Food and packaging plants run power and control cables to machines that are moved and rewired every few months. Their fitters need a wire mesh cable tray in 3 m lengths. They must be able to add a cable from the side at any time and lead it out close to the machine.

The tray rests on the plant's brackets, 1 m apart. Elsewhere it is fixed straight to a wall or ceiling by clamp plates on M8 anchors, without brackets. Runs end hard against walls and machine frames, so a length cannot be slid along to join it. One fitter joins lengths by hand, with no tools, screws or loose parts.

The halls are indoors and washed down with mild detergent, free of salt and chlorine. Lengths are cut on site, and cut ends get no touch-up.

| Need | Target or limit |
|---|---|
| Volume | 20,000 lengths a year |
| Installed length, to suit the brackets | 3,000 mm |
| Outside section | at most 90 mm deep, 145 mm high |
| Mass | at most 4 kg a length |
| Cable space below the open side, at its narrowest | at least 3,500 mm² |
| Side entry, also under a ceiling | 20 mm cable, anywhere |
| Cable exits | 20 mm cable, at least every 150 mm |
| Load on brackets | 0.5 kN/m, sag at most 10 mm |
| Overload, IEC 61537 | 1.7 times the load without collapse |
| Load on a wall or ceiling | 0.5 kN/m, fixings 300 mm apart |
| Push to join | at most 200 N |
| Lengthwise movement to join | at most 10 mm |
| Lengthwise pull on a joint | 500 N |
| Resistance across a joint, IEC 61537 | at most 50 mΩ |
| Cut ends near cables | edges broken by at least 0.2 mm |

The designer's answer:

**A section that opens sideways under a ceiling**

The ceiling settles the section. A plain U is the simplest tray, but against a ceiling its mouth is shut and it has nothing to clamp. A box with front and back equally high can be clamped by its top, but leaves no side entry. I choose a G: a tall back, a floor, a lower front and a short top flange. Back and flange are the clamping faces.

The body is 76 mm deep and 126 mm high as set up for welding, and 75 x 125 mm once the welds have sunk fully. The front ends at 96.5 mm, which leaves 29.5 mm under a ceiling for a 20 mm cable.

Nine long wires run outside the cross wires, so the clamps bear on straight wire and the cables lie on the cross wires. Three long wires are on the back, two under the floor, two on the front and two on the flange. The floor wires are 40 mm apart, a clear gap of 36.1 mm for cables to leave. The flange wires are 20 mm apart, which leaves 16.1 mm for an M8 anchor.

**How thick, and how close**

With no diagonals, the mesh carries shear by bending its wires between welds. On a 1 m span at 0.5 kN/m, the shear at a bracket is 250 N. Shared evenly by nine wires over half a 100 mm bay, it bends each by 250 x 50 / 9 = 1,390 N·mm. A cross wire takes that from both sides at its end weld, so 2,780 N·mm. The section modulus of 3.9 mm wire is 5.82 mm³, so the stress is about 480 MPa.

That one sum fixes three things:

- **Wire size.** 3.5 mm wire would see 660 MPa. 4.5 mm wire would bring the length to 4.6 kg, over the limit. I use 3.9 mm throughout, so that both wires at a weld heat alike.
- **Pitch.** Cross wires every 150 mm would just meet the exit target, but the stress rises to 715 MPa. I use 100 mm.
- **Temper.** Annealed stainless yields near 210 MPa and would bend. I order lightly drawn wire of 650 MPa yield that can still be wrapped round its own diameter, because the tightest bends have an inside radius of half a diameter.

On brackets the floor is easy by comparison. One cross wire carries 50 N of cables over 65 mm: 50 x 65 / 8 / 5.82 = 70 MPa. On a wall or ceiling it hangs from the back alone: 50 x 32.5 / 5.82 = 280 MPa.

The material is stainless steel 304. Galvanised wire would be bare at every site cut. Without salt or chlorine I see no need for a molybdenum grade.

**A joint that drops in from above**

Screwed splice plates are ruled out. An end-on plug has to slide by the whole overlap of the two ends. Mine reach 14 mm and 8 mm past the joint's centre, so that would be 22 mm, and only 10 mm is allowed. So the joint goes together from above, with no slide.

One end of each length carries two coupler wires with a 4.1 mm slot between them. The last cross wire of the next length, 3.9 mm thick, fits into it. That holds the joint lengthwise both ways. For the coupler to enter, the plain end must be open on top, so its end wire is a U and the flange stops one bay short.

The coupler wires must lie just inside the mating long wires. My own long wires therefore crank inward by 8 mm at 45 degrees, to fingers that pass inside the mating end wire. The coupler wires are welded to the outside of these fingers.

The walls themselves are the spring. Over the last bay the middle wires splay outward by 1.2 mm and the upper ones by 2.5 mm, and the mating tray presses them back. Small pips on the coupler wires then push under the mating middle wires and draw the joint down.

A 45 degree flank that lets a joint in also lets it out, so pips alone are no lock. Beside a bracket the overload can lift a joint by 1.7 x 250 = 425 N. I turn the tips of the end wire inward as hooks over the upper fingers. If one hook took it all, at 4.4 mm from its leg, the stress would be 425 x 4.4 / 5.82 = 321 MPa. The hooks stand 0.6 mm above the back finger and 0.3 mm above the front one. The back has more because it rises as the joint twists under load. Bevels at 45 degrees, ground right across the tips, let the fingers click past. Grinding leaves a sharp edge beside the cables, where at least 0.2 mm must be broken, so a 0.3 mm chamfer runs round each bevel.

**Bent first, welded second**

A length has 286 welds, or 5.7 million a year, so they are resistance welds without filler. A mesh line could weld a flat panel and fold it. I bend every wire first and weld in a jig, which then sets the slot and the hook heights directly.

Each wire lies in one plane. Square corners have a 6 mm radius on the axis, and cranks and hooks 4 mm. One die coins the coupler wire's offsets before its corners are bent. Nothing is bought in except wire and the caps for ends cut on site.

The coupler, cross and end wires stand in the jig first, with a spacer in the slot. The back wires are hooked inside the coupler by their fingers, swung onto the cross wires and welded. Floor, front and flange wires follow in the same way. Then the length is pickled and passivated.

**Against the brief**

- **Volume:** not costed; the number of jigs is still to be worked out.
- **Installed length:** met, 3,000 mm from slot to end wire.
- **Outside section:** met, 81 x 128.5 mm over the splayed wires.
- **Mass:** met. The nominal figure of 3.24 kg is too low and must be corrected; the wire adds up to 36.6 m x 11.95 mm² x 7.9 g/cm³ = 3.45 kg.
- **Cable space:** met. Between the fingers of a joint it is about 52 x 84 mm, or 4,370 mm².
- **Side entry:** met. The tightest place is over a joint's front hook under a ceiling, about 25 mm.
- **Exits:** met, every 100 mm through the floor.
- **Load on brackets:** to be tested. I estimate 8 mm of sag with a joint in the span. I rate the tray at 0.6 kN/m, where the estimate is 9.5 mm.
- **Overload:** to be tested. The cross wire's end sees 4.7 N·m, or 5.7 N·m when tested for the 0.6 kN/m rating. It starts to yield at 3.8 and hinges at 3.9³ / 6 x 650 = 6.4 N·m. Uneven sharing eats into that, and the welds have little reserve too. All this counts on 650 MPa, but weld heat softens the wire just there; fully annealed, it would hinge at 2.1 N·m, under the plain load's 2.8. Its yield at the welds must be measured before release, and the cross wires set closer if it falls short, as the mass limit leaves little room for thicker wire.
- **Wall and ceiling:** to be tested. With a joint between two ceiling clamps I estimate stresses close to yield at 0.6 kN/m. Times 1.7, that is nearly a full hinge, so no length goes out until the joint is calculated wire by wire and stiffened.
- **Push to join:** to be tested. With the walls squeezed together by about 50 N, I estimate 90 N back first and 165 N if both sides click at once. Pushed in level without the squeeze, or with dirty wire, it could exceed 200 N. Shorter hooks or less splay must then bring it down.
- **Lengthwise movement:** met, none needed.
- **Pull:** to be tested. 500 N over the seven fingers in the floor and walls, where the end wire bears, is 71 N each.
- **Joint resistance:** to be tested. The body itself has 0.73 / (9 x 11.95) = 6.8 mΩ/m, above the 5 mΩ/m that the standard allows along a tray, so it needs its own earth connection and must not serve as a protective conductor.
- **Cut ends:** missed on site. All ends leave the shop with 0.3 mm chamfers, the hooks' bevels included, but ends cut on site stay sharp unless the fitter files them. As nobody files on site, each length comes with a bag of 18 rounded push-on caps, for the nine long wires on both sides of one cut, and further bags can be ordered. Whether fitters who touch up no cut end will fit them is still to be asked of the buyer. Cuts keep 15 mm from a cross wire, so that the caps have wire to grip. Their grip in washdown has to be tested, and no length may be released without caps that have passed. The model that follows does not include the caps.

I accept some limits in use. Joining takes about 110 mm of free height. Under a ceiling there is none above, so the coupler end is fixed first and the next plain end raised to it. Joints stay 200 mm or more from a bracket. The splayed wires stand 2.5 mm proud of back and flange, so clamps keep 150 mm from a joint. Spans of 2.5 m are doubtful: at 0.25 kN/m I estimate 25 to 30 mm of sag.

design.py (build123d, millimetres) builds the pieces and their assembly, and ends with product, the parts list, where each made piece names the folder of its shop programs. Its other words: joins: how the copies of a body hold; order: each copy with the way it comes from, and how far; stands: false if it is held, hung or bolted down; mounted: what a wall, door or bench holds; carries: the load of its use; yearly: how many are made in a year; spec: the ratings, loads, sizes and flows of such a product.

FILE: design.py
"""Wire mesh cable tray, G profile 125 x 75, with a screwless coupler at one end."""
from math import cos, radians, sin, tan

from build123d import *


MATERIAL = "stainless steel 304"
TEMPER = "lightly drawn mesh wire, yield 650 MPa, wrap-tested round its own diameter"
WIRE = 3.9
CORNER_R, JOGGLE_R = 6, 4
DEBURR = 0.3  # chamfer on cut ends

# Welds: the plain round wires cross at a point, and the welder sinks them hot into each other.
SET_DOWN, NUGGET = 0.8, 4.6  # 17 mm2 fused, with the metal that is squeezed out
UPSET = 0.5  # last part of the set-down, not drawn: the wires are sized to give the section after it
LAYER = WIRE - SET_DOWN + UPSET  # between the axes of crossing wires

# Tray: x runs from the middle of the coupler's slot, and the back is at +y.
HEIGHT, WIDTH = 125, 75
FRONT_HEIGHT, FLANGE_WIDTH = 96, 40
PITCH = 100
LENGTH = 3000  # slot to end wire
STUB = 8  # long wires past their last weld
OVERHANG = 2.5  # cross wires past their outermost welds

# Axes of the long wires; back and flange are the faces clamped to a wall or ceiling.
WALL_Y = (WIDTH - WIRE) / 2 + UPSET
FLOOR_Z = WIRE / 2
FLANGE_Z = HEIGHT - WIRE / 2 + 2 * UPSET
WALL_PITCH, FLOOR_PITCH, FLANGE_PITCH = 50, 40, 20
BACK_LOW_Z, BACK_MID_Z = 17.5, 59
BACK_TOP_Z = BACK_MID_Z + WALL_PITCH
FRONT_END_Z = FRONT_HEIGHT + UPSET
RIM_Z = FRONT_END_Z - OVERHANG
FRONT_MID_Z = RIM_Z - WALL_PITCH
FLANGE_END_Y = WIDTH / 2 - FLANGE_WIDTH
EDGE_Y = FLANGE_END_Y + OVERHANG

# Plain end: the flange stops one bay short and the end wire is a U, open upward for the next coupler
BACK_HOOK, FRONT_HOOK = 8.9, 9.4  # its tips turn in over that coupler's upper fingers: the lock against lift
BACK_PLAY, FRONT_PLAY = 0.6, 0.3  # over those fingers; the back one rises as the joint twists under load
BEVEL = 4.3  # x 45 degrees, right across each tip: the fingers' lead-in, with a single edge to break

# Coupler: pressed down from above into the next tray's plain end, its slot over the end wire, until the pips click in.
# Squeezing its walls eases it past the hooks; with the hooks pulled outward as well, it can be lifted out.
SLOT = 4.1  # takes the end wire; a spacer sets it in welding
INSET = WIRE + UPSET  # brings a coupler wire just inside the next tray's long wires
SEAT_Y, SEAT_LOW_Z, SEAT_TOP_Z = WALL_Y - INSET, FLOOR_Z + INSET, FLANGE_Z - INSET
MID_SPLAY, TOP_SPLAY = 1.2, 2.5  # outward over the last bay, halfway up a wall and at the top: the walls' preload
CRANK = INSET + LAYER  # brings a finger inside the end wire
CRANK_X, TIP_X, FLANGE_TIP_X = 11, -10.5, -13  # ends of a finger's straight
TIP = 4  # ends clear of the next tray's long wire
RAMP = 45  # cranks, tips and the flanks that ride over the next tray's long wires
HUMP, HUMP_FROM, HUMP_TO = 4, 7, 43  # stands out beside the end wire: the lengthwise stop
BACK_HUMP_LIFT = 5.5  # higher in the back, where it also catches under the next tray's upper wire
PIP, PIP_FROM, PIP_TO = 2.5, -13, -1  # its upper flank presses under the next tray's middle wire
DIP, DIP_LENGTH = 3, 20  # between the floor wires


def ramp(rise):
    return rise / tan(radians(RAMP))


def long_path(splay=0, tip_x=TIP_X, last_weld=LENGTH):
    """Corners (along, outward) of a long wire, from the tip of its finger to the plain end."""
    finger = splay - CRANK
    tip = (tip_x - TIP * cos(radians(RAMP)), finger + TIP * sin(radians(RAMP)))
    knee = (CRANK_X + ramp(CRANK), splay)
    root = [(PITCH - WIRE, 0)] if splay else []
    return [tip, (tip_x, finger), (CRANK_X, finger), knee, *root, (last_weld + STUB, 0)]


def flange_path():
    return long_path(TOP_SPLAY, FLANGE_TIP_X, LENGTH - PITCH)


def cross_path():
    """Corners (y, z) of a cross wire, from the flange round to the rim."""
    y, low, top = WALL_Y - LAYER, FLOOR_Z + LAYER, FLANGE_Z - LAYER
    return [(FLANGE_END_Y, top), (y, top), (y, low), (-y, low), (-y, FRONT_END_Z)]


def end_path():
    """Corners (y, z) of the end wire, from the tip of the back hook round to the tip of the front one."""
    y, back, front = WALL_Y - LAYER, BACK_TOP_Z + WIRE + BACK_PLAY, RIM_Z + WIRE + FRONT_PLAY
    return [(y - BACK_HOOK, back), (y, back), *cross_path()[2:4], (-y, front), (FRONT_HOOK - y, front)]


def coupler_half(mid_z, end_z, lift=0):
    """Corners (outward, z) of a coupler wire, from the middle of the floor up one wall."""
    mid, top = SEAT_Y + MID_SPLAY, SEAT_Y + TOP_SPLAY
    floor = [(DIP_LENGTH / 2 - ramp(DIP), SEAT_LOW_Z - DIP), (DIP_LENGTH / 2, SEAT_LOW_Z), (SEAT_Y, SEAT_LOW_Z)]
    pip = bulge(SEAT_Y, mid + PIP, mid, mid_z + PIP_FROM, mid_z + PIP_TO)
    hump = bulge(mid, top + HUMP, top, mid_z + lift + HUMP_FROM, mid_z + lift + HUMP_TO)
    return [*floor, *pip, *hump, (top, end_z)]


def bulge(below, crest, above, z_from, z_to):
    """Four corners that step out from one seat to a crest, and back in to the next seat."""
    return [(below, z_from), (crest, z_from + ramp(crest - below)), (crest, z_to - ramp(crest - above)), (above, z_to)]


def coupler_path():
    """Corners (y, z) of a coupler wire, from the flange round to the rim."""
    top = SEAT_TOP_Z + TOP_SPLAY
    back = coupler_half(BACK_MID_Z, top, BACK_HUMP_LIFT)
    front = coupler_half(FRONT_MID_Z, FRONT_END_Z)
    return [(FLANGE_END_Y, top), *reversed(back), *[(-y, z) for y, z in front]]


def bend_radii(corners):
    legs = [Vector(b) - Vector(a) for a, b in zip(corners, corners[1:])]
    return [CORNER_R if round(a.get_angle(b)) == 90 and min(a.length, b.length) > 2 * CORNER_R else JOGGLE_R
            for a, b in zip(legs, legs[1:])]


def bent_wire(corners):
    with BuildPart() as wire:
        with BuildLine() as axis:
            FilletPolyline(*corners, radius=bend_radii(corners))
        with BuildSketch(Plane(corners[0], z_dir=Vector(corners[1]) - Vector(corners[0]))):
            Circle(WIRE / 2)
        sweep(path=axis.wire())
        chamfer(wire.faces().filter_by(GeomType.PLANE).edges(), DEBURR)
    return wire.part


def make_cross_wire():
    return bent_wire(cross_path())


def make_end_wire():
    corners = end_path()
    with BuildPart() as wire:
        add(bent_wire(corners))
        with BuildSketch():
            with Locations(corners[0], corners[-1]), Locations((0, WIRE / 2)):
                RegularPolygon(BEVEL, 4)
        extrude(amount=WIRE, both=True, mode=Mode.SUBTRACT)
        chamfer(wire.faces().filter_by(GeomType.PLANE).edges(), DEBURR)
    return wire.part


def make_coupler_wire():
    return bent_wire(coupler_path())


def make_lower_wire():
    return bent_wire(long_path())  # no splay, so the back one passes inside the coupler wires


def make_middle_wire():
    return bent_wire(long_path(MID_SPLAY))


def make_upper_wire():
    return bent_wire(long_path(TOP_SPLAY))


def make_flange_wire():
    return bent_wire(flange_path())


def lay_on(wires, outward):
    """Long wires are hooked inside the coupler by their fingers, then swung onto the cross wires and welded."""
    out = Vector(outward)
    pivot = Vector(PITCH / 2, out.Y * WALL_Y, (1 + out.Z) * HEIGHT / 2)
    return {"put": wires, "turn": {"at": pivot, "axis": Vector(1, 0, 0).cross(out), "angle": 6},
            "path": [[25, 0, 0], out * 30]}


if __name__ == "__main__":
    cross, coupler = make_cross_wire(), make_coupler_wire()
    lower, middle, upper, flange = make_lower_wire(), make_middle_wire(), make_upper_wire(), make_flange_wire()
    assembly = Compound(children=[
        *[Location(Plane.YZ.offset(x)) * cross for x in range(PITCH, LENGTH, PITCH)],  # Cross wire
        Location(Plane.YZ.offset(LENGTH)) * make_end_wire(),  # End wire-1
        *[Location(Plane.YZ.offset(side * (SLOT + WIRE) / 2)) * coupler for side in (-1, 1)],  # Coupler wire
        Location((0, -FLOOR_PITCH / 2, FLOOR_Z), (-90, 0, 0)) * lower,  # Lower wire-1
        Location((0, FLOOR_PITCH / 2, FLOOR_Z), (-90, 0, 0)) * lower,  # Lower wire-2
        Location((0, WALL_Y, BACK_LOW_Z)) * lower,  # Lower wire-3
        Location((0, WALL_Y, BACK_MID_Z)) * middle,  # Middle wire-1
        Location((0, -WALL_Y, FRONT_MID_Z), (180, 0, 0)) * middle,  # Middle wire-2
        Location((0, WALL_Y, BACK_TOP_Z)) * upper,  # Upper wire-1
        Location((0, -WALL_Y, RIM_Z), (180, 0, 0)) * upper,  # Upper wire-2
        *[Location((0, y, FLANGE_Z), (90, 0, 0)) * flange for y in (EDGE_Y + FLANGE_PITCH, EDGE_Y)],  # Flange wire
    ])

FLOOR = ["Lower wire-1", "Lower wire-2"]
BACK = ["Lower wire-3", "Middle wire-1", "Upper wire-1"]
FRONT = ["Middle wire-2", "Upper wire-2"]
FLANGE = ["Flange wire-1", "Flange wire-2"]
COUPLER = ["Coupler wire-1", "Coupler wire-2"]
CROSS = [f"Cross wire-{n}" for n in range(1, LENGTH // PITCH)]
END = "End wire-1"
RATED_LOAD = 0.6
SPAN = 1000  # between brackets under the floor; joints lie about a quarter span from a bracket
RATED_MASS = 1.08

product = {
    "name": "Wire mesh cable tray, G profile 125 x 75",
    "yearly": 20000,
    "pieces": {f"{kind} wire": {"folder": f"{kind.lower()}_wire", "material": MATERIAL, "finish": "stainless steel"}
               for kind in ("Cross", "End", "Coupler", "Lower", "Middle", "Upper", "Flange")},
    # A resistance spot weld without filler at every crossing
    "joins": [[across, along, "weld"] for across in [*COUPLER, *CROSS, END]
              for along in FLOOR + BACK + FRONT + (FLANGE if across != END else [])],
    # A jig holds the bent wires; a mesh line would weld them flat and fold the panel
    "order": [{"put": [*COUPLER, *CROSS, END]}, lay_on(BACK, (0, 1, 0)), lay_on(FLOOR, (0, 0, -1)),
              lay_on(FRONT, (0, -1, 0)), lay_on(FLANGE, (0, 0, 1))],
    "stands": False,
    "mounted": [f"Cross wire-{x // PITCH}" for x in range(SPAN // 2, LENGTH, SPAN)],  # those at the brackets
    "carries": [{"on": [*CROSS, END], "newtons": RATED_LOAD * LENGTH}],
    "spec": {"size": [LENGTH + STUB - FLANGE_TIP_X + TIP, 2 * (SEAT_Y + TOP_SPLAY + HUMP) + WIRE,
                      FLANGE_Z + TOP_SPLAY + WIRE / 2],
             "grams": RATED_MASS * LENGTH,
             "mates": [["Coupler wire-1", "mesh tray coupler"], [END, "mesh tray plain end"]]},
}
